**Belt-driven Roots blower for aeration and conveying**

**Who needs it and why**
- Sewage works, fish farms and powder-conveying plants need a steady supply of oil-free air, day and night.
- Site fitters maintain it with hand tools.

**Goals and targets**
- Deliver 5 to 10 m³/min at a 59 kPa pressure rise, set by the choice of belt pulleys, at no more than 2200 rpm.
- Withstand 98 kPa, the highest setting of our customers' relief valves.
- No oil in the air.
- Less pulsation at source than a two-lobe blower, because many sites are near houses.
- At least 17,500 hours of full-load running between bearing changes. Bearings and shaft seals must come out without opening the air chamber.

**Limits**
- Length 760 mm, width 500 mm, height to the inlet face 540 mm.
- At most 250 kg ready to run; it is lifted in by one hook.
- Damp, unheated plant rooms, 5 to 40 °C.

**Must fit**
- Inlet on top: the filter-silencer has a flat flange, four M12 bolts on a 160 mm circle and a 108 mm bore.
- Outlet to one side, horizontal: EN 1092 flange, DN125 PN16.
- SPB V-belts from a motor standing beside the blower, pulling level. The largest motor is 30 kW and can put 165 N·m into the blower.
- Concrete floor, M12 anchors.
- The site provides the motor, belts, guard, silencers, relief valve and check valve.

**Volume and cost**
- 400 a year.
- Factory cost at most €2,500.

**Who makes it**
- A general machinery maker with turning, milling, grinding, gear cutting, sheet-metal work, welding and painting. It buys from iron and light-metal foundries, forges, moulders, steel stockists and bearing dealers.

**Design reasoning**

**What the brief asks in numbers**

- Air: slip and vented air are estimated at 3.5 m³/min at 59 kPa. Delivering 10 m³/min at 2000 rpm therefore needs 13.5 / 2000 = 6.75 litres a turn. I choose 7.3.
- Torque from air at 98 kPa: 98,000 × 0.0073 / 2π = 114 N·m. The motor can give 165 N·m, so that sizes the drive.
- Air load on a rotor is at most 0.098 N/mm² × 198 × 239.4 mm = 4.6 kN.

**Moving the air**

1. **Three straight lobes.** Two lobes on each rotor give four pockets a turn; three give six smaller ones. Twisted lobes would pulse less still, but they cost more to cut and push the shafts endways. The cost aim decides for straight ones. The port edges slant by 9° instead, so each pocket opens gradually.

2. **Bores of 198 mm on 135 mm centres, 240 mm long.** Even at the widest end of the ports, about 186° of each bore stays closed. Lobes are 120° apart, so at least one tip on each rotor always seals the inlet from the outlet.

3. **Shafts side by side.** Stacked shafts would put the ports on the sides, and the inlet would need a bend to face up. Side by side, air falls straight through, and both timing gears dip into one oil bath.

4. **Outlet chest between the legs.** A DN125 elbow would put the outlet's centreline about 190 mm below the chamber's outer wall, against 23 mm here, and only 51 mm of height is left. A cast chest turns the air sideways instead. The 250 mm flange ends 5 mm above the soles. Its back stands 10 mm outside the casing's end flanges, which keeps the width to 454 mm.

**Keeping the rotors apart**

5. **Cold gaps.** These are 0.2 mm at the tips, 0.3 between lobes, 0.15 at the gear end and 0.45 at the pulley end. The shafts are located at the gear end and grow toward the pulley, by an estimated 0.28 mm at 98 kPa.

6. **Timing gears, module 3, 45 teeth.** Their pitch diameter equals the shaft spacing. With the lobes timed to the middle, backlash of 0.1 mm lets them move 0.05 mm either way. That is less than the 0.08 mm estimated to remain between them at 98 kPa, so teeth should touch before lobes do. Timing and tooth errors must be shown to stay within the 0.03 mm left, or the lobe gap must grow. A keyed gear loses: an error of 0.1 mm in a keyway at 17.5 mm radius becomes 0.39 mm at the pitch circle, more than the whole lobe gap. Cone locking assemblies hold the gears at any angle. Each is rated at 700 N·m and carries about half of 165.

7. **Dowelled side plates.** Each plate is centred on the casing's bores, then two 10 mm dowel holes are reamed through both. Air pushes a plate off with about 5.4 kN, under 0.7 kN for each of eight M12 bolts.

**Carrying the belts**

8. **Overhung pulley, 200 mm datum diameter, three grooves.** The effective belt pull is 165 / 0.1 = 1650 N, or 550 N a belt. With belt tension I allow 3000 N on the shaft. A 160 mm pulley would raise that to 3750 N. An outboard bearing would have to fit in the last 75 mm of length, and would trap the belts.

9. **Gears at the far end.** The belts act 143 mm beyond the roller bearing, so the 40 mm shaft sees 3000 × 143 / 6283 = 68 MPa. The deeper gear cover at this end would add 30 mm of overhang and make that 83 MPa. The shaft is 42CrMo4 and has no groove near the peak. An end bolt clamps pulley, sleeves and bearing in one stack, so no nut thread is needed there.

10. **Bearings.** An NU208 roller bearing at the pulley end takes the larger load and lets the shaft grow. A double-row 3208 ball bearing locates the gear end. Each sits in a flanged carrier that two M8 jack screws draw out. Half shims under the gear-end carriers set the end gap.

**Keeping oil and air apart**

11. **Labyrinth, vent, then lip seal.** A plain lip seal is not meant for 98 kPa. Leaking air first passes four grooves at 0.15 mm radial clearance, then leaves through an 8 mm vent. The seal behind holds back only oil at room pressure.

12. **Splash oil.** The gears dip 10.5 mm and the pulley-end slingers 14 mm. A V-shaped gutter over each bearing housing feeds a gallery between seal and bearing. This needs no pump.

**Making 400 a year**

- Casing, side plates, covers and pulley: grey iron in sand moulds. Die tooling cannot pay at this volume. The shapes need draft, fillets and machining stock. Both ends use the same side plate, so one pattern and one set of fixtures serve 800 pieces.
- Rotors: cored ductile iron, profiled from the finished bore and balanced.
- Shafts: turned from bar, with ground seats.
- Gears: nitrided 31CrMoV9, finish-hobbed from the ground bore.
- Seal sleeves: hardened 100Cr6, ground.
- Retainers, shims, slingers and lifting plates: laser cut from stock thicknesses.
- Base: sawn 60 × 40 × 5 channel, welded.
- Casing, side plates, covers, base and lifting plate are painted against damp, with the fits masked.
- Bought: bearings, lip seals, lock nuts, locking assemblies, plugs, sight glasses, temperature switches, fasteners and an eye bolt rated at 340 kg.

**Building it in an order that keeps the gaps**

1. Centre both plates on the bare casing, ream the dowel holes, mark the set, dismantle and clean.
2. Shrink rotors and seal sleeves onto the shafts.
3. Weld the base, bolt on the casing, then fit the gear-end plate.
4. Slide in both rotors and fit the drive-end plate.
5. Press in the seals; fit carriers with bearings, shims, nuts and retainers; check the end gaps.
6. Fit the gears, set the lobes with feeler gauges and tighten the locking assemblies.
7. Fit slingers, spacer, wear sleeve, gaskets and covers.
8. Fit plugs, sight glasses, temperature switch, key and pulley. Fill with oil and test, then bolt on the lifting plate with its eye.

**Check against the brief**

- Flow: by estimate 5 m³/min needs about 1160 rpm and 10 needs about 1850; to be tested.
- Speed limit: met, 2000 rpm against 2200.
- 98 kPa: **missed at low speed**. Below about 1500 rpm the slip overheats the air, so the site must set its relief valve lower there. The buyer has yet to agree, so this stays open. Since some valves will still stand at 98 kPa, a temperature switch in the gear-end wall of the outlet chest stops the motor. It opens when hot, so a broken wire stops the motor too. Its trip point has to be found by test, and the site must wire it to the starter. At higher speeds it is to be tested.
- Oil-free air: to be tested.
- Pulsation: six pockets a turn against four; to be tested.
- Bearing life: estimated at 32,000 hours or more at 98 kPa and 2000 rpm; to be tested. I plan changes at 20,000.
- Bearings and seals out with the chamber closed: met. The gears come off first, so the lobes must be timed again. The roller bearings' inner rings stay on the shafts and need a puller. New ones go on hot, which hand tools alone can't do; the buyer must be asked whether sites have a heater.
- Size: met, 685 × 454 mm against 760 × 500, and 489 mm to the inlet face against 540.
- Mass: met, 225 kg dry and about 229 with oil, against 250. Lifting by one hook: met by the sums here, to be tested. An eye at a corner of the inlet would hang the blower about 14° off level and bend the eye's shank. So the eye stands in the middle of a steel plate bolted to all four inlet holes, and is pulled straight. By the parts' weights the centre of gravity lies about 6 mm beside the line through the eye and 300 mm below the hook, which is 1° off level. The plate is 12 mm thick: half of 2250 N, on bolts 57 mm from its middle, bends it with 64 N·m. Across the eye's hole 174 × 12² / 6 = 4180 mm³ takes that at 15 MPa; I allow four times as much at the hole's edge, 60 MPa against a yield point of 355. The plate adds 2.5 kg, counted above, and some cost.
- Inlet, outlet, belt and anchor fits: met, with four M12 on 160 mm round a 108 mm bore, a DN125 PN16 flange, SPB grooves and 13.5 mm anchor holes. Whether three belts carry 30 kW must be worked out from their maker's tables; if not, the pulley needs a fourth groove.
- 165 N·m: met at the key, where 8.7 kN on 40 × 3 mm gives 72 MPa, if the pulley is EN-GJL-200 or better: half its strength is 100 MPa. The model doesn't name the grade yet. The shaft's fatigue factor, about 2.8, is an estimate to be tested.
- Damp rooms, 5 to 40 °C: not shown. Rotors and pulley are bare iron; their rust protection must be settled, and the gaps worked out for air at 40 °C.
- Cost: not costed; it must be, against €2,500, before release. Straight lobes, sand castings, the shared side plate and splash oil serve it.

Weak spots I accept:
- At 1000 rpm slip and venting take nearly half the displaced air.
- At 98 kPa heat leaves an estimated 0.05 mm at the tips. Bending and bearing play still come off that, so this one is open until they are worked out; if nothing is left, the tip gap must grow.
- Casing and plates are a marked set, so a spare plate must be dowelled anew.
- Oil needs changing every three months.
- Nothing inside limits pressure or stops back-spin; the site's valves must.
- The lifting plate must come off before the inlet is piped.

Two tests hold up release: no blower leaves before the lift is tested, or before the switch's trip point is found. The sums still owed above hold it up too.

design.py (build123d, millimetres) builds the pieces and their assembly, and ends with product, the parts list, where each made piece names the folder of its shop programs. Its other words: bodies: what moves as one, the first standing still; joins: how the copies of a body hold; joints: a tree, each at 0 in the pose drawn; couples: gears, screws, belts and cables; order: each copy with the way it comes from, and how far; show: about six seconds of the product at work; stands: false if it is held, hung or bolted down; mounted: what a wall, door or bench holds; yearly: how many are made in a year; spec: the ratings, loads, sizes and flows of such a product; fills: oil, gas, sand, potting or vacuum in a vessel, not drawn; tolerances: datums, sizes and fits that matter, by piece. Part 1 of 2:

FILE: design.py
"""Belt-driven three-lobe Roots blower, frame 125, on a channel base."""
from cmath import rect
from math import acos, copysign, cos, pi, radians, sin, sqrt, tan

from build123d import *


# Motor, belts, belt guard, inlet filter, relief valve and check valve belong to the installation.

# Rotors: 7.3 litres a turn; 4 to 11 m3/min at 1000 to 2000 rpm and 59 kPa; 98 kPa at most
CENTRES = 135  # shaft spacing
BORE_D = 198
LOBES, LOBE_HOLLOW_D = 3, 40
TIP_GAP, LOBE_GAP, GEAR_END_GAP, DRIVE_END_GAP = 0.2, 0.3, 0.15, 0.45  # cold; the warm rotors grow toward the pulley
AXES = [(-CENTRES / 2, 0), (CENTRES / 2, 0)]

# Every housing is an oval: two half rounds whose middles are OVAL apart
OVAL = 118
DRAFT = 1.5
LEAN = tan(radians(DRAFT))

# Edges that a hand meets: cast ones are rounded, cut ones chamfered; where a cut face meets the cast skin, the chamfer is cast in
EDGE_R, EDGE_BREAK, CAST_BREAK = 1.5, 0.4, 1

# Casing
CASING_L, BODY_R = 240, 122
FLANGE_R, FLANGE_T, FLANGE_ROOT = 150, 14, 18
BOLT_R, BOLT_ANGLES = 136, (0, 63)
BOSS_R, BOSS_L = 13, 30
DOWEL_ANGLE, DOWEL_D = 17, 10
DOWEL_L, DOWEL_IN, DOWEL_HOLE_L = 30, 12, 18
HOOP_R, HOOP_W = 136, 8
SIDE_RIB_Y, SIDE_RIB_T = 202, 12
INLET_Z, INLET_OD, INLET_D = 174, 152, 108
LUG_CIRCLE, LUG_R, LUG_START = 160, 14, 45
LEDGE_Z, ROOF_Z = 140, 112
PORT_W, PORT_SLANT = 66, 15
PLENUM_L, PLENUM_W, PLENUM_SLANT = 204, 92, 9
SOLE_Z, FOOT_T, FOOT_Y = -275, 16, 180
LEG_Y, LEG_T, LEG_L, LEG_TOP = 110, 12, 180, -80
GUSSET_T, GUSSET_H = 10, 110
FOOT_BOLT_X, FOOT_BOLT_Y = 102, 155
CHEST_W, CHEST_Z, CHEST_R, CHEST_WALL = 158, -258, 50, 11  # outlet chest between the legs
SWITCH_SEAT, SWITCH_D = Location((-75.5, 0, -180), (0, -90, 0)), 14  # temperature switch, in the chest's wall toward the gear end
OUTLET_Y, OUTLET_Z, OUTLET_D, OUTLET_OD = 245, -145, 125, 147  # the flange ends above the soles
PIPE_RIM, PIPE_T, PIPE_FACE, PIPE_RAISE = 250, 23, 188, 3  # EN 1092 flange DN125 PN16
PIPE_CIRCLE, PIPE_HOLE, PIPE_HOLES = 210, 18, 8

# Side plates: heights from the face that closes the chamber; a film of liquid sealant lies on the casing's flange
PLATE_H, PLATE_FLANGE_T, WAIST_R = 80, 15, 90
WAIST_RIB_X, WAIST_RIB_T = 162, 10
RIM_R, RIM_T = 107, 10
EAR_CIRCLE_R, EAR_ANGLES, EAR_R, EAR_REACH = 113, (45,), 10, 15
PIN_R, PIN_ANGLE, PIN_D, PIN_L, PIN_IN = 100, 20, 6, 16, 8  # cover dowels
UNDERSIZE, PIN_PLAY = 0.01, 0.05  # the m6 dowels are tight in side plates and casing; the covers slip onto theirs
PIN_POSITION = 0.05  # the zone in which each hole for a cover dowel lies
SEAT_D, SEAT_DEPTH = 24, 1.5  # spot faces
POCKET_R, POCKET_FLOOR, HOUSING_R, WEB_T = 80, 18, 58, 18
GUTTER_AT, GUTTER_W, GUTTER_RIB = 52, 12, 12  # a V over each housing catches the splash; a slot leads it behind the bearing
THROTTLE_D, THROTTLE_H, LANTERN_D = 54.3, 25, 62
VENT_D, VENT_H = 8, 32
SEAL, SEAL_H, GALLERY_H = (50, 72, 8), 40, 49  # DIN 3760; the oil gallery lies between seal and bearing
LEAD_IN = 1.2  # length of the lead-ins at seal and bearing seats
LEAD_DEEP = LEAD_IN * tan(radians(30))

# Bearings, each in a flanged carrier that two jack screws draw out
BEARING_D, BEARING_OD, BALL_B, ROLLER_B = 40, 80, 30.2, 18  # 3208 locates at the gear end, NU208 floats at the pulley
CARRIER_D, CARRIER_OD, CARRIER_T, CARRIER_LIP, CARRIER_ID = 92, 120, 7, 4, 72
PROUD = 0.15  # the outer rings stand out of their carriers, so that the retainers clamp them
RETAINER_ID, RETAINER_T, RETAINER_CIRCLE = 64, 6, 104  # the retainer dams a little oil in the bearing
SHIM_T, SHIM_ID, SHIM_PARTING = 0.5, 93, 12  # halves under the gear-end flanges; the fitter picks the thickness that gives the end gap

# Covers: depth, edge radius, length of the screw bosses, place of the plugs, and which way the far side lies
GEAR_COVER = dict(depth=96, edge=20, boss=42, plug=58, far=-1)
DRIVE_COVER = dict(depth=66, edge=9, boss=22, plug=37, far=1)
COVER_R, COVER_FLANGE_T = 102, 14
COVER_WALL = 9
SUMP_DEPTH, SUMP_CORNER, SUMP_BACK = 200, 30, 13
PAD_W, PAD_H, PLUG_SEAT_D = 38, 5, 30
PLUG_D, GLASS_D, FINE_PITCH = 16, 24, 1.5  # metric fine threads
OIL_LEVEL, GLASS_SEAT_D = -60, 35  # the sight glasses are on the far side
EXIT_BOSS_D, EXIT_BOSS_H, EXIT_D = 86, 4, 53  # the fifth seal, behind the boss
GASKET_T, GASKET_SQUEEZED, GASKET_PIN_D = 0.5, 0.4, 6.5  # the cover bolts squeeze the gasket by a fifth

# Timing gears, 1 : 1, their flanks finished from the bore; the bore under the teeth centres them, the hub holds the locking assembly
MODULE, TEETH, PRESSURE_ANGLE, BACKLASH = 3, 45, 20, 0.1  # the backlash of the pair
GEAR_W, GEAR_BORE, GEAR_HUB_D, LOCK_OD, LOCK_L, LOCK_GRIP = 32, 35, 86, 60, 20, 0.04
GEAR_L = GEAR_W + LOCK_L

# Pulley: ISO 4183 SPB 200 x 3, on a keyed shaft 38 with a DIN 6885 key
PULLEY_X, PULLEY_OD, PULLEY_W = 310, 207, 63
GROOVES, GROOVE_PITCH, GROOVE_W, GROOVE_DEPTH, GROOVE_ANGLE = 3, 19, 16.4, 17.5, 38
HUB_D, HUB_L = 68, 79
PULLEY_RIM_R, PULLEY_WEB, HUB_RECESS_D, HUB_SEAT_L = 76, 15, 52, 59
HUB_STEP_D, HUB_STEP_Z = 74, PULLEY_W + EDGE_BREAK  # where the turned hub meets the cast one
PULLEY_BORE, KEY_B, KEY_H, KEY_L, KEY_IN_SHAFT, KEY_IN_HUB = 38, 10, 8, 50, 5, 3.3
WASHER_OD, WASHER_T = 50, 10  # spans the bore under a bolt tightened to 60 N m
O_RING_CORD, O_GROOVE_D, O_GROOVE_W, O_GROOVE_BACK = 2, 43.2, 2.7, 14  # seals the wear sleeve to the shaft
QUENCH_R = 1  # inside corners of hardened pieces
SLINGER_D, SLINGER_BORE, DRIVE_SLINGER_BORE, SLINGER_T = 148, 12.5, 40.2, 2
SLINGER_CIRCLE, SLINGER_HOLE, SLINGER_HOLES = 120, 14, 8
SPACER_L = 24  # sets the drive shaft's slinger beyond the other

# Seal sleeves: a labyrinth in the throttle, then a smaller land for the lip
LABYRINTH_D, LABYRINTH_GROOVES, LABYRINTH_W, LABYRINTH_ROOT = 54, 4, 3, 49
LABYRINTH_AT = [THROTTLE_H * (k + 1) / (LABYRINTH_GROOVES + 1) for k in range(LABYRINTH_GROOVES)]
SLEEVE_BORE, SLEEVE_CHAMFER = BEARING_D - 0.02, 3  # shrunk on the journals; the chamfer clears the shaft's fillet
SLEEVE_LEAD_D, SLEEVE_LEAD_L = 46.4, 4  # DIN 3760 lead-in for the lip

# Shafts: places along the blower from the middle of the casing
ROTOR_BORE, SHRINK, BEARING_FIT, GEAR_FIT, SLIP = 45, 0.06, 0.01, 0.01, 0.02  # t6 under the rotors, k5 under the bearings, h5 under the gears
COLLAR_D, COLLAR_L, RECESS_D, ROTOR_CHAMFER = 52, 6, 55, 1.5  # the hot rotor slides on until its recess meets the collar
RELIEF_W, THREAD_L, NUT_B = 3, 18, 14
CENTRE_D, TAP_CENTRE_D = 6, 14
FACE_X = CASING_L / 2
ROTOR_FROM, ROTOR_TO = -FACE_X + GEAR_END_GAP, FACE_X - DRIVE_END_GAP
ROTOR_L = ROTOR_TO - ROTOR_FROM
SEAT_X, COLLAR_X = ROTOR_FROM + 1, ROTOR_TO - COLLAR_L  # the rotor's seat ends inside it, so that the sleeve bears on the rotor
ROLLER_X = FACE_X + PLATE_H + CARRIER_T + PROUD  # where the bearings end
BALL_X = ROLLER_X + SHIM_T
SLEEVE_L, LONG_SLEEVE_L = BALL_X - BALL_B + ROTOR_FROM, ROLLER_X - ROLLER_B - ROTOR_TO
GEAR_X, SLINGER_X = BALL_X + THREAD_L, ROLLER_X + THREAD_L
WEAR_X = ROLLER_X + SPACER_L + SLINGER_T
WEAR_L, NECK_X = PULLEY_X - WEAR_X, PULLEY_X - 2
SHAFT_FROM, SHAFT_TO = -GEAR_X - GEAR_L - 1, PULLEY_X + HUB_SEAT_L - 1
KEY_X = (PULLEY_X + SHAFT_TO) / 2
# each step: its diameter, and where it ends; under the belts' bending the drive shaft has no groove
JOURNAL_D, THREAD_RELIEF_D = BEARING_D + BEARING_FIT, BEARING_D - 2.4
COMMON_STEPS = [(GEAR_BORE - GEAR_FIT, -GEAR_X - RELIEF_W), (GEAR_BORE - 1, -GEAR_X),
                (BEARING_D, -BALL_X - RELIEF_W / 2), (THREAD_RELIEF_D, -BALL_X + RELIEF_W / 2),
                (JOURNAL_D, SEAT_X), (ROTOR_BORE + SHRINK, COLLAR_X), (COLLAR_D, ROTOR_TO)]
DRIVEN_STEPS = COMMON_STEPS + [(JOURNAL_D, ROLLER_X - RELIEF_W / 2), (THREAD_RELIEF_D, ROLLER_X + RELIEF_W / 2), (BEARING_D, SLINGER_X)]
DRIVE_STEPS = COMMON_STEPS + [(JOURNAL_D, ROLLER_X), (BEARING_D - SLIP, NECK_X), (PULLEY_BORE - SLIP, SHAFT_TO)]
SHAFT_LEADS = {**dict.fromkeys((SHAFT_FROM, -GEAR_X, SLINGER_X, SHAFT_TO), (1, 1)), SEAT_X: (0.5, 2), NECK_X: ((BEARING_D - PULLEY_BORE) / 2, 4)}  # depth, length
SHAFT_FILLETS = {SEAT_X: 1.5, COLLAR_X: 1, ROTOR_TO: 2.5}

# Tapped holes: thread, core drill, depth of thread, depth of drill
FLANGE_TAP, INLET_TAP, SHAFT_TAP = (12, 10.2, 22, 26), (12, 10.2, 26, 31), (12, 10.2, 27, 32)
COVER_TAP, RETAINER_TAP = (8, 6.8, 14.5, 16.5), (6, 5, 13, 16)
PLATE_JACK, CARRIER_JACK = (12, 10.2), (8, 6.8)  # tapped through, for the screws that force a plate or a carrier off
M12_CLEAR, M8_CLEAR, M6_CLEAR = 13.5, 9, 6.6

# Base: two rails laid on their legs, and two cross members on their backs for the anchor bolts
CHANNEL_W, CHANNEL_H, CHANNEL_T = 60, 40, 5
RAIL_FROM, RAIL_TO = -225, 310
CROSS_L = 2 * FOOT_BOLT_Y - CHANNEL_W
ANCHOR_Y = 100
AXIS_Z = CHANNEL_H - SOLE_Z

# Lifting plate, bolted to the inlet's four holes; it comes off before the inlet is piped
LIFT_D, LIFT_T = LUG_CIRCLE + 2 * LUG_R, 12

# Bought parts
NUT_H, COPPER_T = 10.8, 1.5
WELD_NUT_W, WELD_NUT_H = 19, 9.5  # DIN 928 M12, under the rails
SPRING_M12, SPRING_M8, SPRING_M6 = (21.1, 12.2, 2.5), (14.8, 8.1, 2), (9.9, 6.1, 1.6)  # lock washers: outside, bore, thickness
EYE_OD, EYE_WIRE, EYE_SHANK, EYE_NUTS = 90, 10, 55, 2  # the collar bears on the lifting plate; below it two nuts lock each other

UP = (Align.CENTER, Align.CENTER, Align.MIN)
DOWN = (Align.CENTER, Align.CENTER, Align.MAX)


def on_oval(radius, angle):
    """A place on the right half round of an oval."""
    return OVAL / 2 + radius * cos(radians(angle)), radius * sin(radians(angle))


def round_oval(radius, angles):
    """Places (x, y, outward angle) at top, bottom and the given angles in each quarter."""
    right = [(*on_oval(radius, a), a) for a in sorted({s * a for a in angles for s in (1, -1)})] + [(0, radius, 90)]
    return right + [(-x, -y, a + 180) for x, y, a in right]


def pair(x, y):
    return [(-x, y), (x, y)]


def on_circle(d, n, start, at=(0, 0)):
    return [(at[0] + d / 2 * cos(radians(start + 360 * k / n)), at[1] + d / 2 * sin(radians(start + 360 * k / n))) for k in range(n)]


BOLTS = [p[:2] for p in round_oval(BOLT_R, BOLT_ANGLES)]
EARS = [p[:2] for p in round_oval(EAR_CIRCLE_R, EAR_ANGLES)]
DOWELS = pair(*on_oval(BOLT_R, DOWEL_ANGLE))
PLATE_JACKS = pair(*on_oval(BOLT_R, -DOWEL_ANGLE))
PINS = pair(*on_oval(PIN_R, PIN_ANGLE))
LUGS = on_circle(LUG_CIRCLE, 4, LUG_START)
PIPE_BOLTS = on_circle(PIPE_CIRCLE, PIPE_HOLES, 180 / PIPE_HOLES, (0, OUTLET_Z))
FOOT_BOLTS = pair(FOOT_BOLT_X, -FOOT_BOLT_Y) + pair(FOOT_BOLT_X, FOOT_BOLT_Y)
RETAINER_HOLES = on_circle(RETAINER_CIRCLE, 4, 45)
CARRIER_JACKS = pair(RETAINER_CIRCLE / 2, 0)
RETAINER_SCREWS = [(ax + x, ay + y) for ax, ay in AXES for x, y in RETAINER_HOLES]
CASING_ENDS = [Plane((s * FACE_X, 0, 0), x_dir=(0, s, 0), z_dir=(s, 0, 0)) for s in (-1, 1)]  # gear end, drive end


def outline(*corners):
    """A polygon; a third number rounds that corner."""
    with BuildSketch() as sketch:
        Polygon(*[c[:2] for c in corners], align=None)
        for x, y, radius in [c for c in corners if len(c) == 3]:
            fillet(sketch.vertices().sort_by_distance((x, y, 0))[0], radius)
    return sketch.sketch


def mirrored(*corners):
    """The corners, and their images across the first axis."""
    return [*corners, *[(c[0], -c[1], *c[2:]) for c in reversed(corners)]]


def turned(*corners):
    """A section of (radius, height) corners, revolved about z."""
    with BuildPart() as solid:
        with BuildSketch(Plane.XZ):
            add(outline(*corners))
        revolve(axis=Axis.Z)
    return solid.part


def oval(*corners):
    """A section of (radius, height) corners, led round the oval."""
    section = Plane.YZ.offset(OVAL / 2) * outline(*corners)
    with BuildPart() as half:
        extrude(section, amount=OVAL, dir=(-1, 0, 0))
        revolve(section, Axis((OVAL / 2, 0, 0), (0, 0, -1)), 180)
    with BuildPart() as solid:
        with PolarLocations(0, 2):
            add(half.part)
    return solid.part


def tapped(thread, core, thread_depth, drill_depth):
    """A blind tapped hole below z = 0."""
    return turned((0, 0), (0, -drill_depth), (core / 2, -drill_depth), (core / 2, -thread_depth), (thread / 2, -thread_depth), (thread / 2, 0))


def lobed(places, radius, reach, flare=12):
    """Round bosses at (x, y, outward angle), each flaring into the wall that lies within reach."""
    with BuildSketch() as boss:
        Circle(radius)
        x, y = radius * sin(radians(flare)), radius * cos(radians(flare))
        Polygon(*mirrored((-reach, -y - (reach + x) * tan(radians(flare))), (x, -y)), align=None)
    with BuildSketch() as bosses:
        with Locations(*[Location((x, y), a) for x, y, a in places]):
            add(boss.sketch)
    return bosses.sketch


def rim():
    """Outline of the joint between side plate and cover."""
    with BuildSketch() as joint:
        SlotCenterToCenter(OVAL, 2 * RIM_R)
        add(lobed(round_oval(EAR_CIRCLE_R, EAR_ANGLES), EAR_R, EAR_REACH))
    return joint.sketch


def leg_inside(z):
    return LEG_Y + (SOLE_Z - z) * LEAN, z


def chest(wall=0):
    """Section of the outlet chest, less its wall."""
    half, bottom = CHEST_W / 2 - wall, CHEST_Z + wall
    return outline(*[(-x, z, *r) for z, x, *r in mirrored((LEG_TOP, half), (bottom, half + (CHEST_Z - LEG_TOP) * LEAN, CHEST_R - wall))])


def casing_legs():
    with BuildPart() as leg:
        with BuildSketch(Plane.YZ):
            add(outline(leg_inside(LEG_TOP), leg_inside(SOLE_Z), (FOOT_Y, SOLE_Z), (FOOT_Y, SOLE_Z + FOOT_T, 2),
                        (LEG_Y + LEG_T, SOLE_Z + FOOT_T, 8), (LEG_Y + LEG_T, LEG_TOP)))
        extrude(amount=FACE_X, both=True)
        with BuildSketch(Plane.XZ):  # the leg is shorter than its foot
            with Locations(*pair(LEG_L / 2 + 30, SOLE_Z + FOOT_T)):
                RectangleRounded(60, -SOLE_Z, 8, align=(Align.CENTER, Align.MIN))
        extrude(amount=-FOOT_Y, mode=Mode.SUBTRACT)
        ends = leg.edges().filter_by_position(Axis.Z, SOLE_Z + 1, LEG_TOP - 1).filter_by(lambda e: abs(e.center().X) > 1)
        fillet([e for e in ends if abs(e.center().X) > FACE_X - 1 or e not in ends.filter_by(Axis.Y)], EDGE_R)
        chamfer(leg.edges().group_by(Axis.Z)[0], CAST_BREAK)
        mirror(about=Plane.XZ)
    return leg.part


def casing_bosses():
    """Bosses for bolts, dowels and jack screws behind the end flanges; they lean toward the parting, so that the pattern draws."""
    with BuildPart() as bosses:
        add(oval(*mirrored((0, -FACE_X), (FLANGE_R, -FACE_X), (FLANGE_R, BOSS_L - FACE_X), (BODY_R - 2, BOSS_L + 4 - FACE_X))))
        with BuildSketch():
            add(lobed([(x, y, copysign(90, y) if y else a) for x, y, a in round_oval(BOLT_R, (*BOLT_ANGLES, DOWEL_ANGLE))], BOSS_R, 34, flare=3))
        extrude(amount=FACE_X, both=True, mode=Mode.INTERSECT)
    return Plane.YZ * bosses.part


def casing_body():
    """The casing's outside, about the middle between the shafts."""
    with BuildPart() as body:
        add(Plane.YZ * oval(*mirrored((0, -FACE_X), (FLANGE_R, -FACE_X), (FLANGE_R, FLANGE_T - FACE_X, 2), (BODY_R, FLANGE_ROOT - FACE_X, 5))))
        with BuildSketch(Plane.XY.offset(INLET_Z)) as inlet:
            Circle(INLET_OD / 2)
            with Locations(*LUGS):
                Circle(LUG_R)
            fillet([v for v in inlet.vertices() if abs(Vector(v).length - INLET_OD / 2) < 0.1 and abs(v.Y) > 1], 8)
        extrude(amount=ROOF_Z - INLET_Z, taper=-DRAFT)
        fillet(body.edges(Select.NEW), 4)
        chamfer(body.edges().group_by(Axis.Z)[-1], CAST_BREAK)
        add(casing_legs())
        fillet(body.edges(Select.NEW), 4)
        with BuildSketch(Plane.XZ):
            add(chest())
        extrude(amount=LEG_Y + 8, both=True)
        fillet(body.edges(Select.NEW), 3)
        with Locations(Location((0, OUTLET_Y, OUTLET_Z), (90, 0, 0))):
            back, neck = PIPE_RAISE + PIPE_T, OUTLET_Y - LEG_Y - LEG_T
            add(turned((0, 0), (PIPE_FACE / 2 - CAST_BREAK, 0), (PIPE_FACE / 2, CAST_BREAK), (PIPE_FACE / 2, PIPE_RAISE),
                       (PIPE_RIM / 2, PIPE_RAISE, EDGE_R), (PIPE_RIM / 2, back, 2),
                       (OUTLET_OD / 2, back, 6), (OUTLET_OD / 2, neck - 4, 4), (OUTLET_OD / 2 + 5, neck + 1), (0, neck + 1)))
        add(Plane.YZ * oval(*mirrored((0, -HOOP_W), (BODY_R - 1, -HOOP_W), (BODY_R + 3, -HOOP_W / 2 - 1.3, 4), (HOOP_R, -HOOP_W / 2, 3))))
        add(casing_bosses())
        with BuildSketch(Plane.YZ):  # side ribs, on the parting line
            with PolarLocations(0, 2):
                add(outline(*mirrored((OVAL / 2 + BODY_R - 3, -SIDE_RIB_T), (OVAL / 2 + BODY_R + 4, -SIDE_RIB_T / 2, 5), (SIDE_RIB_Y, -SIDE_RIB_T / 2, 3))))
        extrude(amount=FACE_X - FLANGE_T, both=True)
        with BuildPart() as gusset:  # the outlet takes the place of the far one
            with BuildSketch(Plane.YZ):
                add(outline((-FOOT_Y + 2, SOLE_Z + 1), (-LEG_Y - 2, SOLE_Z + 1), (-LEG_Y - 2, SOLE_Z + FOOT_T + GUSSET_H),
                            (-LEG_Y - LEG_T, SOLE_Z + FOOT_T + GUSSET_H), (-FOOT_Y + 2, SOLE_Z + FOOT_T)))
            extrude(amount=GUSSET_T / 2, both=True)
            fillet(gusset.edges().sort_by(SortBy.LENGTH).filter_by(Axis.Z, reverse=True)[-2:], EDGE_R)
    return body.part


def slanted(length, width, angle):
    """A port whose edges close in toward the pulley, so that each pocket opens gradually."""
    rise = length / 2 * tan(radians(angle))
    return outline(*mirrored((-length / 2, -width / 2 - rise, 6), (length / 2, -width / 2 + rise, 6)))


def air_passages():
    """The cored ways from the inlet to the chamber, and from there to the outlet."""
    barrel = Plane.YZ * oval((0, -FACE_X), (BODY_R, -FACE_X), (BODY_R, FACE_X), (0, FACE_X))
    with BuildPart() as neck:
        with Locations(Location((0, OUTLET_Y, OUTLET_Z), (90, 0, 0))):
            Cylinder(OUTLET_D / 2, OUTLET_Y - LEG_Y + 6, align=UP)
            Cone(OUTLET_D / 2 + CAST_BREAK, OUTLET_D / 2, CAST_BREAK, align=UP)
        add(barrel, mode=Mode.SUBTRACT)
    with BuildPart() as outlet:
        with BuildSketch(Plane.XZ):
            add(chest(CHEST_WALL))
        extrude(amount=LEG_Y - 1, both=True)
        add(barrel, mode=Mode.SUBTRACT)
        fillet(outlet.edges(Select.NEW) + outlet.faces().filter_by(Plane.XZ).edges(), 4)
    with BuildPart() as plenum:
        with BuildSketch():
            add(slanted(PLENUM_L, PLENUM_W, PLENUM_SLANT))
        extrude(amount=ROOF_Z, both=True)
        fillet(plenum.edges().filter_by(Plane.XY), 4)
    with BuildPart() as air:
        add([outlet.part, plenum.part, neck.part])
        add(turned((0, LEDGE_Z), (INLET_D / 2, LEDGE_Z, 3), (INLET_D / 2, INLET_Z - CAST_BREAK), (INLET_D / 2 + CAST_BREAK, INLET_Z), (0, INLET_Z)))
        with BuildSketch():
            add(slanted(INLET_D + 20, PORT_W, PORT_SLANT))
            Circle(INLET_D / 2 - 4, mode=Mode.INTERSECT)
        extrude(amount=LEDGE_Z + 5)
        with BuildSketch():
            add(slanted(OUTLET_D - 5, PLENUM_W, PLENUM_SLANT))
        extrude(amount=OUTLET_Z)
    return air.part


def make_casing():
    with BuildPart() as casing:
        add(casing_body())
        add(air_passages(), mode=Mode.SUBTRACT)
        with BuildSketch(Plane.YZ):
            with Locations(*AXES):
                Circle(BORE_D / 2)
        extrude(amount=FACE_X, both=True, mode=Mode.SUBTRACT)
        with Locations(*CASING_ENDS):
            with Locations(*BOLTS):
                add(tapped(*FLANGE_TAP), mode=Mode.SUBTRACT)
            with Locations(*DOWELS):
                Hole((DOWEL_D - UNDERSIZE) / 2, DOWEL_HOLE_L)
        with Locations(*[(x, y, INLET_Z) for x, y in LUGS]):
            add(tapped(*INLET_TAP), mode=Mode.SUBTRACT)
            Cone(INLET_TAP[0] / 2, INLET_TAP[0] / 2 + EDGE_BREAK, EDGE_BREAK, align=DOWN, mode=Mode.SUBTRACT)
        with Locations(*[Location((x, OUTLET_Y - PIPE_RAISE, z), (-90, 0, 0)) for x, z in PIPE_BOLTS]):
            CounterSinkHole(PIPE_HOLE / 2, PIPE_HOLE / 2 + EDGE_BREAK, PIPE_T, 90)
        with Locations(*[(x, y, SOLE_Z + FOOT_T) for x, y in FOOT_BOLTS]):
            Hole(M12_CLEAR / 2, FOOT_T)
        with Locations(SWITCH_SEAT):
            Cylinder(SEAT_D / 2, 5, align=UP, mode=Mode.SUBTRACT)
            Cylinder(SWITCH_D / 2, 2 * CHEST_WALL, align=DOWN, mode=Mode.SUBTRACT)
    return casing.part


def plate_body():
    with BuildPart() as body:
        add(oval((0, 0), (FLANGE_R, 0), (FLANGE_R, PLATE_FLANGE_T, 1.5), (WAIST_R, PLATE_FLANGE_T, 6),
                 (WAIST_R, PLATE_H - RIM_T, 4), (RIM_R, PLATE_H - RIM_T, 1.5), (RIM_R, PLATE_H), (0, PLATE_H)))
        with BuildSketch(Plane.XY.offset(PLATE_H)):
            add(lobed(round_oval(EAR_CIRCLE_R, EAR_ANGLES), EAR_R, EAR_REACH))
        extrude(amount=-RIM_T)
        with BuildSketch(Plane.XY.offset(1)):
            RectangleRounded(2 * WAIST_RIB_X, WAIST_RIB_T, 3)
        extrude(amount=PLATE_H - 2)
    return body.part


def vee(apex, width):
    """A right-angled V that opens upward from a flat of that width."""
    return outline(*[(x, y) for y, x in mirrored((apex, -width / 2), (apex + CENTRES / 4, -width / 2 - CENTRES / 4))])


def plate_pockets():
    """The oil pockets round the two bearing housings; each has a web below it, and two ribs above that form its gutter."""
    with BuildPart() as room:
        with BuildSketch(Plane.XY.offset(PLATE_H)) as pockets:
            SlotCenterToCenter(OVAL, 2 * POCKET_R)
            with Locations(*AXES):
                Circle(HOUSING_R, mode=Mode.SUBTRACT)
                Rectangle(WEB_T, 2 * POCKET_R, align=(Align.CENTER, Align.MAX), mode=Mode.SUBTRACT)
                add(vee(GUTTER_AT - 2, GUTTER_W + 2 * GUTTER_RIB * sqrt(2) - 4), mode=Mode.SUBTRACT)
                add(vee(GUTTER_AT, GUTTER_W))
            SlotCenterToCenter(OVAL, 2 * POCKET_R, mode=Mode.INTERSECT)
            fillet([v for v in pockets.vertices() if abs(abs(v.X) - OVAL / 2) > 0.01 and abs(v.Y) > 1], 5)
        extrude(amount=POCKET_FLOOR - PLATE_H, taper=1)
        fillet(room.edges().group_by(Axis.Z)[0], 3)
    return room.part


def lead_in(d, z, way=-1):
    """Corners of a bore's mouth at z; the bore runs on that way."""
    return [(d / 2 + LEAD_DEEP, z), (d / 2, z + way * LEAD_IN)]


def make_side_plate():
    bore = turned((0, PLATE_H), *lead_in(CARRIER_D, PLATE_H), (CARRIER_D / 2, GALLERY_H), *lead_in(SEAL[1], GALLERY_H), (SEAL[1] / 2, SEAL_H),
                  (LANTERN_D / 2, SEAL_H), (LANTERN_D / 2, THROTTLE_H), (THROTTLE_D / 2, THROTTLE_H), (THROTTLE_D / 2, 0), (0, 0))
    with BuildPart() as plate:
        add(plate_body())
        add(plate_pockets(), mode=Mode.SUBTRACT)
        with Locations(*AXES):
            add(bore, mode=Mode.SUBTRACT)
        with BuildSketch(Plane.XY.offset(PLATE_H)):  # oil feed slots
            with Locations(*AXES):
                SlotCenterPoint((0, CARRIER_D / 2), (0, GUTTER_AT), GUTTER_W)
        extrude(amount=GALLERY_H - PLATE_H, mode=Mode.SUBTRACT)
        with Locations(*[Location((x, y, VENT_H), (90, 0, 0)) for x, y in AXES]):  # leaking air leaves downward
            Cylinder(VENT_D / 2, WAIST_R, align=UP, mode=Mode.SUBTRACT)
        with Locations((0, 0, PLATE_FLANGE_T)):
            with Locations(*BOLTS):
                CounterBoreHole(M12_CLEAR / 2, SEAT_D / 2, SEAT_DEPTH, PLATE_FLANGE_T)
            with Locations(*DOWELS):
                Hole((DOWEL_D - UNDERSIZE) / 2, PLATE_FLANGE_T)
            with Locations(*PLATE_JACKS):
                Hole(PLATE_JACK[0] / 2, PLATE_FLANGE_T)
        with Locations((0, 0, PLATE_H)):
            with Locations(*EARS):
                Hole(M8_CLEAR / 2, RIM_T)
            with Locations(*PINS):
                Hole((PIN_D - UNDERSIZE) / 2, RIM_T)
            with Locations(*RETAINER_SCREWS):
                add(tapped(*RETAINER_TAP), mode=Mode.SUBTRACT)
    return plate.part


def make_carrier(width):
    """For a bearing of that width; the flange's seat is on z = 0."""
    pilot, floor = (CARRIER_D - SLIP) / 2, CARRIER_T + PROUD - width
    with BuildPart() as carrier:
        add(turned(*lead_in(BEARING_OD, CARRIER_T), (BEARING_OD / 2, floor), (CARRIER_ID / 2, floor), (CARRIER_ID / 2, floor - CARRIER_LIP),
                   (pilot, floor - CARRIER_LIP), (pilot, 0), (CARRIER_OD / 2, 0), (CARRIER_OD / 2, CARRIER_T)))
        with Locations(*RETAINER_HOLES):
            Cylinder(M6_CLEAR / 2, CARRIER_T, align=UP, mode=Mode.SUBTRACT)
        with Locations(*CARRIER_JACKS):
            Cylinder(CARRIER_JACK[0] / 2, CARRIER_T, align=UP, mode=Mode.SUBTRACT)
    return carrier.part


def make_shim():
    """Half a ring: it slides out sideways, and the bearing stays on its shaft."""
    with BuildPart() as shim:
        add(disc(CARRIER_OD, SHIM_ID, SHIM_T, RETAINER_HOLES, M6_CLEAR))
        split(bisect_by=Plane.ZX.offset(SHIM_PARTING / 2))
    return shim.part


def cup(grow, start, end, edge):
    """A cover's shape, round above and a square sump below, grown all round."""
    half, top, bottom = OVAL / 2 + COVER_R + grow, COVER_R + grow, -SUMP_DEPTH - grow
    with BuildPart() as solid:
        with BuildSketch(Plane.XY.offset(start)):
            add(outline((-half, bottom, SUMP_CORNER + grow), (half, bottom, SUMP_CORNER + grow), (half, top, top), (-half, top, top)))
        extrude(amount=end - start, taper=DRAFT)
        fillet(solid.edges().group_by(Axis.Z)[-1], edge)
    return solid.part


def ports(plug, far, **_):
    """Breather, drain and sight glass: the spot face, its diameter, and the thread's."""
    return [(Location((0, COVER_R + 1, plug), (-90, 0, 0)), PLUG_SEAT_D, PLUG_D), (Location((0, -SUMP_DEPTH - 1, plug), (90, 0, 0)), PLUG_SEAT_D, PLUG_D),
            (Location((far * (OVAL / 2 + COVER_R + 1), OIL_LEVEL, plug), (0, 90 * far, 0)), GLASS_SEAT_D, GLASS_D)]


def cover_body(depth, edge, boss, plug, far):
    """An oil cover's outside, with its joint face on z = 0."""
    with BuildPart(mode=Mode.PRIVATE) as pads:
        add(cup(PAD_H - 0.5, SUMP_BACK, depth - 1, edge))
        with BuildSketch(*[Plane(seat.position, (0, 0, 1), seat.z_axis.direction) for seat, *_ in ports(plug, far)]):
            add(lobed([(0, 0, 0)], PAD_W / 2, plug, flare=DRAFT))
        extrude(amount=COVER_WALL, both=True, mode=Mode.INTERSECT)
    with BuildPart() as body:
        with BuildSketch(Plane.XY.offset(COVER_FLANGE_T)):
            add(rim())
        extrude(amount=-COVER_FLANGE_T, taper=DRAFT)
        add(cup(0, SUMP_BACK, depth, edge))
        add(pads.part)
        with BuildPart() as bosses:
            with BuildSketch(Plane.XY.offset(COVER_FLANGE_T)):
                add(lobed([p for p in round_oval(EAR_CIRCLE_R, EAR_ANGLES) if p[1] > 0], EAR_R, EAR_REACH))
            extrude(amount=boss - COVER_FLANGE_T, taper=DRAFT)
            fillet(bosses.edges().group_by(Axis.Z)[-1], 2)
    return body.part


def cover_room(depth, edge, **_):
    with BuildPart() as room:
        add(cup(-COVER_WALL, SUMP_BACK + COVER_WALL, depth - COVER_WALL, max(edge - COVER_WALL, 5)))
        with BuildSketch():
            SlotCenterToCenter(OVAL, 2 * (COVER_R - COVER_WALL))
        extrude(amount=SUMP_BACK + COVER_WALL)
    return room.part


def cover(body, sizes):
    with BuildPart() as shell:
        add(body)
        add(cover_room(**sizes), mode=Mode.SUBTRACT)
        with Locations(Rot(180, 0, 0)):
            with Locations(*EARS):
                add(tapped(*COVER_TAP), mode=Mode.SUBTRACT)
        with Locations(*PINS):
            Cylinder((PIN_D + PIN_PLAY) / 2, PIN_IN + 1, align=UP, mode=Mode.SUBTRACT)
        for seat, seat_d, d in ports(**sizes):
            with Locations(seat):
                Cylinder(seat_d / 2, PAD_H, align=UP, mode=Mode.SUBTRACT)
                Cylinder(d / 2, 2 * COVER_WALL, align=DOWN, mode=Mode.SUBTRACT)
    return shell.part


def make_gear_cover():
    return cover(cover_body(**GEAR_COVER), GEAR_COVER)


def drive_cover_body():
    with BuildPart() as body:
        add(cover_body(**DRIVE_COVER))
        with Locations((*AXES[0], DRIVE_COVER["depth"] - 1)):
            Cone(EXIT_BOSS_D / 2 + 1, EXIT_BOSS_D / 2, EXIT_BOSS_H + 1, align=UP)
    return body.part


EXIT_BORE = [*lead_in(SEAL[1], -COVER_WALL, 1), (SEAL[1] / 2, 0), (EXIT_D / 2, 0), (EXIT_D / 2, EXIT_BOSS_H)]


def make_drive_cover():
    with BuildPart() as shell:
        add(cover(drive_cover_body(), DRIVE_COVER))
        with Locations((*AXES[0], DRIVE_COVER["depth"])):
            add(turned((0, -COVER_WALL), *EXIT_BORE, (0, EXIT_BOSS_H)), mode=Mode.SUBTRACT)
    return shell.part


def make_gasket():
    with BuildPart() as gasket:
        with BuildSketch():
            add(rim())
            SlotCenterToCenter(OVAL, 2 * (COVER_R - COVER_WALL), mode=Mode.SUBTRACT)
            with Locations(*EARS):
                Circle(M8_CLEAR / 2, mode=Mode.SUBTRACT)
            with Locations(*PINS):
                Circle(GASKET_PIN_D / 2, mode=Mode.SUBTRACT)
        extrude(amount=GASKET_T)
    return gasket.part


# A lobe is a circular arc that meets the pitch circle a quarter of a pitch from its middle
PITCH_R, QUARTER = CENTRES / 2, pi / LOBES / 2
TIP_R = BORE_D / 2 - TIP_GAP + LOBE_GAP / 2  # before half the lobe gap comes off all round
LOBE_AT = (TIP_R**2 - PITCH_R**2) / (2 * (TIP_R - PITCH_R * cos(QUARTER)))
LOBE_R = TIP_R - LOBE_AT
ROOT_TURNS = [QUARTER * (k / 60 + 0.8 * (k / 12) ** 3) for k in range(-12, 13)]


def root_point(turn):
    """Where the other rotor's lobe sweeps past this one, turn radians from the middle of the root."""
    centre = rect(CENTRES, turn) - rect(LOBE_AT, 2 * turn)
    way = rect(PITCH_R, turn) - centre
    return (centre + way / abs(way) * (LOBE_R + LOBE_GAP / 2)) * rect(1, 2 * QUARTER)


def rotor_section():
    root = [root_point(turn) for turn in ROOT_TURNS]
    with BuildSketch() as section:
        with BuildLine():
            for k in range(LOBES):
                spin = rect(1, 4 * QUARTER * k)
                arc = [root[0].conjugate(), BORE_D / 2 - TIP_GAP, root[0]]
                ThreePointArc(*[((p * spin).real, (p * spin).imag) for p in arc])
                Spline(*[((p * spin).real, (p * spin).imag) for p in root])
        make_face()
    return section.sketch


def make_rotor():
    with BuildPart() as rotor:
        with BuildSketch():
            add(rotor_section())
            Circle(ROTOR_BORE / 2, mode=Mode.SUBTRACT)
            with PolarLocations(LOBE_AT, LOBES):
                Circle(LOBE_HOLLOW_D / 2, mode=Mode.SUBTRACT)
        extrude(amount=ROTOR_L)
        with Locations((0, 0, ROTOR_L)):
            Hole(RECESS_D / 2, COLLAR_L)
        with Locations((0, 0, ROTOR_L - COLLAR_L)):
            Cone(ROTOR_BORE / 2, ROTOR_BORE / 2 + ROTOR_CHAMFER, ROTOR_CHAMFER, align=DOWN, mode=Mode.SUBTRACT)
    return rotor.part


def step_corners(steps):
    """The corners of each step: at a shoulder the larger side has the lead-in, the smaller the fillet."""
    def edge(d, z, other, way):
        if other < d and z in SHAFT_LEADS:
            deep, length = SHAFT_LEADS[z]
            return [(d / 2 - deep, z), (d / 2, z + way * length)][::way]
        return [(d / 2, z, SHAFT_FILLETS[z]) if other > d and z in SHAFT_FILLETS else (d / 2, z)]

    row = [(0, SHAFT_FROM), *steps, (0, None)]
    return [edge(d, start, before, 1) + edge(d, end, after, -1) for (before, start), (d, end), (after, _) in zip(row, row[1:], row[2:])]


def shaft(steps):
    """A stepped shaft along z, centre-drilled at both ends and tapped at the drive end."""
    end = steps[-1][1]
    with BuildPart() as bar:
        add(turned((0, SHAFT_FROM + CENTRE_D / 2 * sqrt(3)), (CENTRE_D / 2, SHAFT_FROM), *dict.fromkeys(sum(step_corners(steps), [])),
                   (TAP_CENTRE_D / 2, end), (0, end - TAP_CENTRE_D / 2 * sqrt(3))))
        with Locations((0, 0, end)):
            add(tapped(*SHAFT_TAP), mode=Mode.SUBTRACT)
    return bar.part


def make_driven_shaft():
    return shaft(DRIVEN_STEPS)


def make_drive_shaft():
    with BuildPart() as bar:
        add(shaft(DRIVE_STEPS))
        with BuildSketch(Plane.YZ.offset(PULLEY_BORE / 2 - KEY_IN_SHAFT)):
            with Locations((0, KEY_X)):
                SlotOverall(KEY_L, KEY_B, rotation=90)
        extrude(amount=KEY_H, mode=Mode.SUBTRACT)
    return bar.part


def land(length):
    """Corners of the lead-in at the outer end of a lip's land."""
    return [(SEAL[0] / 2, length - SLEEVE_LEAD_L), (SLEEVE_LEAD_D / 2, length)]


RAMP = [(LABYRINTH_D / 2, THROTTLE_H), (SEAL[0] / 2, THROTTLE_H + SLEEVE_LEAD_L)]


def make_sleeve(length):
    """The land passes the throttle untouched, and a puller grips the labyrinth's grooves."""
    bore = SLEEVE_BORE / 2
    with BuildPart() as sleeve:
        add(turned((bore, SLEEVE_CHAMFER), (bore + SLEEVE_CHAMFER, 0), (LABYRINTH_D / 2, 0), *RAMP, *land(length), (bore, length)))
        with BuildSketch(Plane.XZ):
            with Locations(*[(LABYRINTH_D / 2, z) for z in LABYRINTH_AT]):
                SlotOverall(LABYRINTH_D - LABYRINTH_ROOT, LABYRINTH_W)
        revolve(axis=Axis.Z, mode=Mode.SUBTRACT)
    return sleeve.part


def make_wear_sleeve():
    with BuildPart() as sleeve:
        add(turned((BEARING_D / 2, 0), (SEAL[0] / 2, 0), *land(WEAR_L), (BEARING_D / 2, WEAR_L)))
        with Locations((0, 0, WEAR_L - O_GROOVE_BACK)):
            Cylinder(O_GROOVE_D / 2, O_GROOVE_W, mode=Mode.SUBTRACT)
    return sleeve.part


def make_spacer():
    return disc(SEAL[0], BEARING_D, SPACER_L)


def tooth_gap():
    """The gap between two teeth that lies along x."""
    base, tip, root = PITCH_R * cos(radians(PRESSURE_ANGLE)), PITCH_R + MODULE, PITCH_R - 1.25 * MODULE

    def flank(r):
        """A point of the involute on one side; each gear gives half the backlash."""
        roll = acos(base / r)
        half = (pi * MODULE + BACKLASH) / (4 * PITCH_R) + tan(roll) - roll - tan(radians(PRESSURE_ANGLE)) + radians(PRESSURE_ANGLE)
        return r * cos(half), r * sin(half)

    with BuildSketch() as gap:
        with BuildLine():
            side = Spline(*[flank(r) for r in (root + 1.3, PITCH_R - 1.2, PITCH_R, PITCH_R + 1.6, tip + 0.3)])
            foot = Spline((root, 0), side @ 0, tangents=((0, 1), side % 0))
            mirror([side, foot], about=Plane.XZ)
            Line(side @ 1, (side @ 1).X * Vector(2, 0) - side @ 1)
        make_face()
    return gap.sketch


def make_gear():
    bore, seat, hub, tip = GEAR_BORE / 2, LOCK_OD / 2, GEAR_HUB_D / 2, PITCH_R + MODULE
    with BuildPart() as gear:
        add(turned((bore, 0), (tip, 0), (tip, GEAR_W), (hub, GEAR_W, 2 * QUENCH_R), (hub, GEAR_L), (seat, GEAR_L), (seat, GEAR_W, QUENCH_R), (bore, GEAR_W)))
        with BuildSketch():
            with PolarLocations(0, TEETH):
                add(tooth_gap())
        extrude(amount=GEAR_W, mode=Mode.SUBTRACT)
    return gear.part


GROOVE_AT = [PULLEY_W / 2 + (k - (GROOVES - 1) / 2) * GROOVE_PITCH for k in range(GROOVES)]
GROOVE_FLOOR = GROOVE_W - 2 * GROOVE_DEPTH * tan(radians(GROOVE_ANGLE / 2))


def pulley_section(stock=0):
    """Hub, web and rim, with stock on the faces that are turned."""
    hub, rim, web, lean = HUB_D / 2, PULLEY_OD / 2 + stock, (PULLEY_W - PULLEY_WEB) / 2, 2
    inner_rim = [(PULLEY_RIM_R - lean, web, 5), (PULLEY_RIM_R, CAST_BREAK), (PULLEY_RIM_R + CAST_BREAK + stock, -stock), (rim, -stock)]
    return [(0, -stock), (hub - CAST_BREAK - stock, -stock), (hub, CAST_BREAK), (hub + lean, web, 5),
            *inner_rim, *[(r, PULLEY_W - z, *fillets) for r, z, *fillets in inner_rim[::-1]],
            (hub + lean + 2, PULLEY_W - web, 5), (HUB_STEP_D / 2, HUB_STEP_Z), (hub + stock, HUB_STEP_Z + stock), (hub + stock, HUB_L + stock), (0, HUB_L + stock)]


def make_pulley():
    with BuildPart() as pulley:
        add(turned(*pulley_section()))
        with BuildSketch(Plane.XZ):
            with Locations(*[(PULLEY_OD / 2, z) for z in GROOVE_AT]):
                Polygon(*mirrored((-GROOVE_DEPTH, -GROOVE_FLOOR / 2), (0, -GROOVE_W / 2)), align=None)
        revolve(axis=Axis.Z, mode=Mode.SUBTRACT)
        with Locations((0, 0, HUB_L)):
            CounterBoreHole(PULLEY_BORE / 2, HUB_RECESS_D / 2, HUB_L - HUB_SEAT_L)
        circles = pulley.edges().filter_by(GeomType.CIRCLE)
        chamfer([e for e in circles if round(2 * e.radius, 1) in (PULLEY_OD, HUB_STEP_D) or e.arc_center.Z > HUB_L - 1], EDGE_BREAK)
        Box(PULLEY_BORE / 2 + KEY_IN_HUB, KEY_B, HUB_SEAT_L, align=(Align.MIN, Align.CENTER, Align.MIN), mode=Mode.SUBTRACT)
    return pulley.part


def disc(od, bore, thickness, holes=(), hole_d=0):
    with BuildPart() as part:
        with BuildSketch():
            Circle(od / 2)
            Circle(bore / 2, mode=Mode.SUBTRACT)
            if holes:
                with Locations(*holes):
                    Circle(hole_d / 2, mode=Mode.SUBTRACT)
        extrude(amount=thickness)
    return part.part


def make_retainer():
    return disc(CARRIER_OD, RETAINER_ID, RETAINER_T, RETAINER_HOLES, M6_CLEAR)


def make_slinger(bore):
    return disc(SLINGER_D, bore, SLINGER_T, on_circle(SLINGER_CIRCLE, SLINGER_HOLES, 0), SLINGER_HOLE)


def make_end_washer():
    return disc(WASHER_OD, M12_CLEAR, WASHER_T)


def make_lifting_plate():
    with BuildPart() as lifter:
        add(disc(LIFT_D, M12_CLEAR, LIFT_T, LUGS, M12_CLEAR))
        chamfer([e for e in lifter.edges().filter_by(GeomType.CIRCLE) if e.radius > LIFT_D / 2 - 1], EDGE_BREAK)
    return lifter.part


def channel(start, end, holes):
    """Channel along x with its back on z = 0 and its legs down."""
    with BuildPart() as bar:
        with BuildSketch(Plane.YZ.offset(start)):
            Rectangle(CHANNEL_W, CHANNEL_H, align=(Align.CENTER, Align.MAX))
            with Locations((0, -CHANNEL_T)):
                Rectangle(CHANNEL_W - 2 * CHANNEL_T, CHANNEL_H, align=(Align.CENTER, Align.MAX), mode=Mode.SUBTRACT)
        extrude(amount=end - start)
        with Locations(*holes):
            Hole(M12_CLEAR / 2, CHANNEL_T)
    return bar.part


def make_base_rail():
    """Its sawn ends stay open; their edges are broken by hand, when the welds are dressed."""
    with BuildPart() as rail:
        add(channel(RAIL_FROM, RAIL_TO, pair(FOOT_BOLT_X, 0)))
        chamfer(rail.faces().filter_by(Plane.YZ).edges(), EDGE_BREAK)
    return rail.part


def make_cross_member():
    return channel(-CROSS_L / 2, CROSS_L / 2, pair(ANCHOR_Y, 0))


# Bought parts


def hexagon(flats, height):
    with BuildPart() as head:
        with BuildSketch():
            RegularPolygon(flats / 2, 6, major_radius=False)
        extrude(amount=height)
        Cone(0.48 * flats + sqrt(3) * height, 0.48 * flats, height, align=UP, mode=Mode.INTERSECT)
    return head.part


def make_bolt(d, length, flats, head):
    with BuildPart() as bolt:
        add(hexagon(flats, head))
        Cylinder(d / 2, length, align=DOWN)
    return bolt.part


def make_cap_screw():
    with BuildPart() as screw:
        Cylinder(5, 6, align=UP)
        Cylinder(3, 25, align=DOWN)
        with BuildSketch(Plane.XY.offset(6)):
            RegularPolygon(2.5, 6, major_radius=False)
        extrude(amount=-3.3, mode=Mode.SUBTRACT)
    return screw.part


def make_nut():
    with BuildPart() as nut:
        add(hexagon(18, NUT_H))
        Hole(6)
    return nut.part


def make_weld_nut():
    with BuildPart() as nut:
        Box(WELD_NUT_W, WELD_NUT_W, WELD_NUT_H, align=UP)
        Hole(6)
    return nut.part


def make_o_ring():
    with BuildPart() as ring:
        Torus((BEARING_D + O_RING_CORD) / 2, O_RING_CORD / 2)
    return ring.part


def make_spring_washer(od, bore, thickness):
    """As tightened flat."""
    with BuildPart() as washer:
        add(disc(od, bore, thickness))
        with Locations(Location((od / 2, 0, thickness / 2), (30, 0, 0))):
            Box(od, thickness / 4, od, mode=Mode.SUBTRACT)
    return washer.part


def make_dowel(d, length):
    with BuildPart() as pin:
        Cylinder(d / 2, length, align=UP)
        chamfer(pin.edges().filter_by(GeomType.CIRCLE), d / 10)
    return pin.part


def make_key():
    with BuildPart() as key:
        with BuildSketch():
            SlotOverall(KEY_L, KEY_B)
        extrude(amount=KEY_H)
        chamfer(key.edges().filter_by(Plane.XY), 0.5)
    return key.part


def make_lip_seal(d, od, w):
    """Air side on z = 0."""
    ring = [(0.93, 0), (1, 0.1), (1, 0.9), (0.93, 1), (0.76, 1), (0.72, 0.95), (0.72, 0.28)]
    lip = [(0.3, 0.28), (0.25, 0.42), (0.3, 0.56), (0.3, 0.76), (0.36, 0.8), (0.36, 0.88), (0.3, 0.95), (0.23, 0.95), (0, 0.72), (0.205, 0.28), (0.22, 0)]
    return turned(*[(d / 2 + a * (od - d) / 2, b * w) for a, b in ring], *[(d / 2 + a * w, b * w) for a, b in lip])


def bearing_ring(od, bore, width):
    with BuildPart() as ring:
        add(disc(od, bore, width))
        chamfer([e for e in ring.edges().filter_by(GeomType.CIRCLE) if round(2 * e.radius) in (BEARING_D, BEARING_OD)], 1)
    return ring.part


def make_ball_outer():
    with BuildPart() as ring:
        add(bearing_ring(BEARING_OD, 67, BALL_B))
        with Locations((0, 0, BALL_B / 4), (0, 0, 3 * BALL_B / 4)):
            Torus(30, 5.05, mode=Mode.SUBTRACT)
    return ring.part


def make_ball_inner():
    with BuildPart() as ring:
        add(bearing_ring(53, BEARING_D, BALL_B))
        with Locations((0, 0, BALL_B / 4), (0, 0, 3 * BALL_B / 4)):
            with PolarLocations(30, 14):
                Sphere(5)
    return ring.part


def make_roller_inner():
    # The rollers are drawn on the inner ring; an NU bearing keeps them, caged, in its outer ring
    with BuildPart() as ring:
        add(bearing_ring(54, BEARING_D, ROLLER_B))
        with Locations((0, 0, ROLLER_B / 2)):
            with PolarLocations(30, 15):
                Cylinder(5, 12)
    return ring.part


def make_lock_nut():
    with BuildPart() as nut:
        Cylinder(29, NUT_B, align=UP)
        chamfer(nut.edges().group_by(Axis.Z)[0], 3)
        Hole(BEARING_D / 2)
        with PolarLocations(29, 3, 60):
            Box(5, 6, NUT_B, align=UP, mode=Mode.SUBTRACT)
    return nut.part


def make_locking_assembly():
    """As tightened: the cones have spread its slit rings against shaft and hub."""
    with BuildPart() as rings:
        add(disc(LOCK_OD + LOCK_GRIP, GEAR_BORE - GEAR_FIT - LOCK_GRIP, LOCK_L))
        with BuildSketch(Plane.XZ):  # the thrust rings lie between the slit rings
            with Locations(*[(d / 2, z) for d in (LOCK_OD, GEAR_BORE) for z in (0, LOCK_L)]):
                Rectangle(4, 3)
        revolve(axis=Axis.Z, mode=Mode.SUBTRACT)
        with BuildSketch(Plane.XY.offset(LOCK_L)):
            with PolarLocations((LOCK_OD + GEAR_BORE) / 4, 12):
                Circle(4.5)
                RegularPolygon(2.5, 6, major_radius=False, mode=Mode.SUBTRACT)
        extrude(amount=6)
    return rings.part


def make_drain_plug():
    with BuildPart() as plug:
        Cylinder(PLUG_D / 2, 12, align=DOWN)
        Cylinder(10.5, 3, align=UP)
        with Locations((0, 0, 3)):
            add(hexagon(17, 6))
    return plug.part

def make_breather():
    with BuildPart() as plug:
        add(hexagon(24, 7))
        add(turned((0, -12), (PLUG_D / 2, -12), (PLUG_D / 2, 0), (8, 8.5), (13, 8.5), (13, 23, 2), (0, 23)))
        with Locations((0, 0, 9)):
            Cylinder(3, 21, align=DOWN, mode=Mode.SUBTRACT)
        with Locations(Location((0, 0, 7.75), (90, 0, 0))):  # it breathes under the cap
            Box(5, 1.2, 20, mode=Mode.SUBTRACT)
    return plug.part


def make_sight_glass():
    with BuildPart() as body:
        add(hexagon(30, 8))
        Cylinder(GLASS_D / 2, 10, align=DOWN)
        Hole(9)
    return body.part


def make_window():
    with BuildPart() as window:
        Cylinder(9, 4, align=UP)
    return window.part


def make_temperature_switch():
    with BuildPart() as switch:
        add(hexagon(19, 8))
        Cylinder(8, 30, align=UP)
        Cylinder(SWITCH_D / 2, 12, align=DOWN)
        Cylinder(4.5, 28, align=DOWN)  # the probe stands in the air
    return switch.part


def make_eye_bolt():
    with BuildPart() as bolt:
        add(turned((0, -EYE_SHANK), (6, -EYE_SHANK), (6, 0), (12, 0), (12, 6, 2), (3, 13), (0, 13)))
        with Locations(Location((0, 0, 6 + EYE_OD / 2), (90, 0, 0))):
            Torus((EYE_OD - EYE_WIRE) / 2, EYE_WIRE / 2)
    return bolt.part


PAINT = "#3c3d40 paint"
MIDDLE = Pos(0, 0, AXIS_Z)
ENDS = [MIDDLE * end.location for end in CASING_ENDS]
SHAFTS = [MIDDLE * Plane.YZ.location * Pos(axis) for axis in AXES]  # drive, driven
DRIVE, DRIVEN = SHAFTS
COVERS = [(end * Pos(0, 0, PLATE_H + GASKET_SQUEEZED), sizes) for end, sizes in zip(ENDS, (GEAR_COVER, DRIVE_COVER))]
CARRIERS = [end * Pos(*axis, PLATE_H + shim) for end, shim, axes in zip(ENDS, (SHIM_T, 0), (AXES[::-1], AXES)) for axis in axes]
FLIP = Rot(0, 180, 0)

if __name__ == "__main__":
    plate, gasket, rotor, gear, retainer = make_side_plate(), make_gasket(), make_rotor(), make_gear(), make_retainer()
    sleeve, long_sleeve, ball_carrier, roller_carrier = make_sleeve(SLEEVE_L), make_sleeve(LONG_SLEEVE_L), make_carrier(BALL_B), make_carrier(ROLLER_B)
    rail, cross, end_washer = make_base_rail(), make_cross_member(), make_end_washer()
    bolt, foot_bolt, cover_bolt = make_bolt(12, 35, 18, 7.5), make_bolt(12, 40, 18, 7.5), make_bolt(8, 25, 13, 5.3)
    nut, weld_nut, cap_screw, lock_nut, lock, shim = make_nut(), make_weld_nut(), make_cap_screw(), make_lock_nut(), make_locking_assembly(), make_shim()
    spring_12, spring_8, spring_6 = [make_spring_washer(*size) for size in (SPRING_M12, SPRING_M8, SPRING_M6)]
    dowel, pin, seal, copper = make_dowel(DOWEL_D, DOWEL_L), make_dowel(PIN_D, PIN_L), make_lip_seal(*SEAL), disc(22, 16.2, COPPER_T)
    ball_outer, ball_inner = make_ball_outer(), make_ball_inner()
    roller_outer, roller_inner = bearing_ring(BEARING_OD, 70.1, ROLLER_B), make_roller_inner()
    breather, drain, glass, window = make_breather(), make_drain_plug(), make_sight_glass(), make_window()
    tops, bottoms, glasses = [[at * ports(**sizes)[k][0] for at, sizes in COVERS] for k in range(3)]
    lift = MIDDLE * Pos(0, 0, INLET_Z)
    lift_seats = [lift * Pos(*p, LIFT_T) for p in LUGS]
    shaft_ends = [DRIVE * Pos(0, 0, PULLEY_X + HUB_SEAT_L), DRIVEN * Pos(0, 0, SLINGER_X + SLINGER_T)]
    flange_seats = [end * Pos(*p, PLATE_FLANGE_T - SEAT_DEPTH) for end in ENDS for p in BOLTS]
    ear_seats = [end * Pos(*p, PLATE_H - RIM_T) * FLIP for end in ENDS for p in EARS]
    retainer_seats = [at * Pos(*p, CARRIER_T + PROUD + RETAINER_T) for at in CARRIERS for p in RETAINER_HOLES]
    foot_seats = [Pos(*p, CHANNEL_H + FOOT_T) for p in FOOT_BOLTS]
    assembly = Compound(children=[
        MIDDLE * make_casing(),  # Casing-1
        *[end * plate for end in ENDS],  # Side plate
        *[end * Pos(0, 0, PLATE_H + (GASKET_SQUEEZED - GASKET_T) / 2) * gasket for end in ENDS],  # Gasket
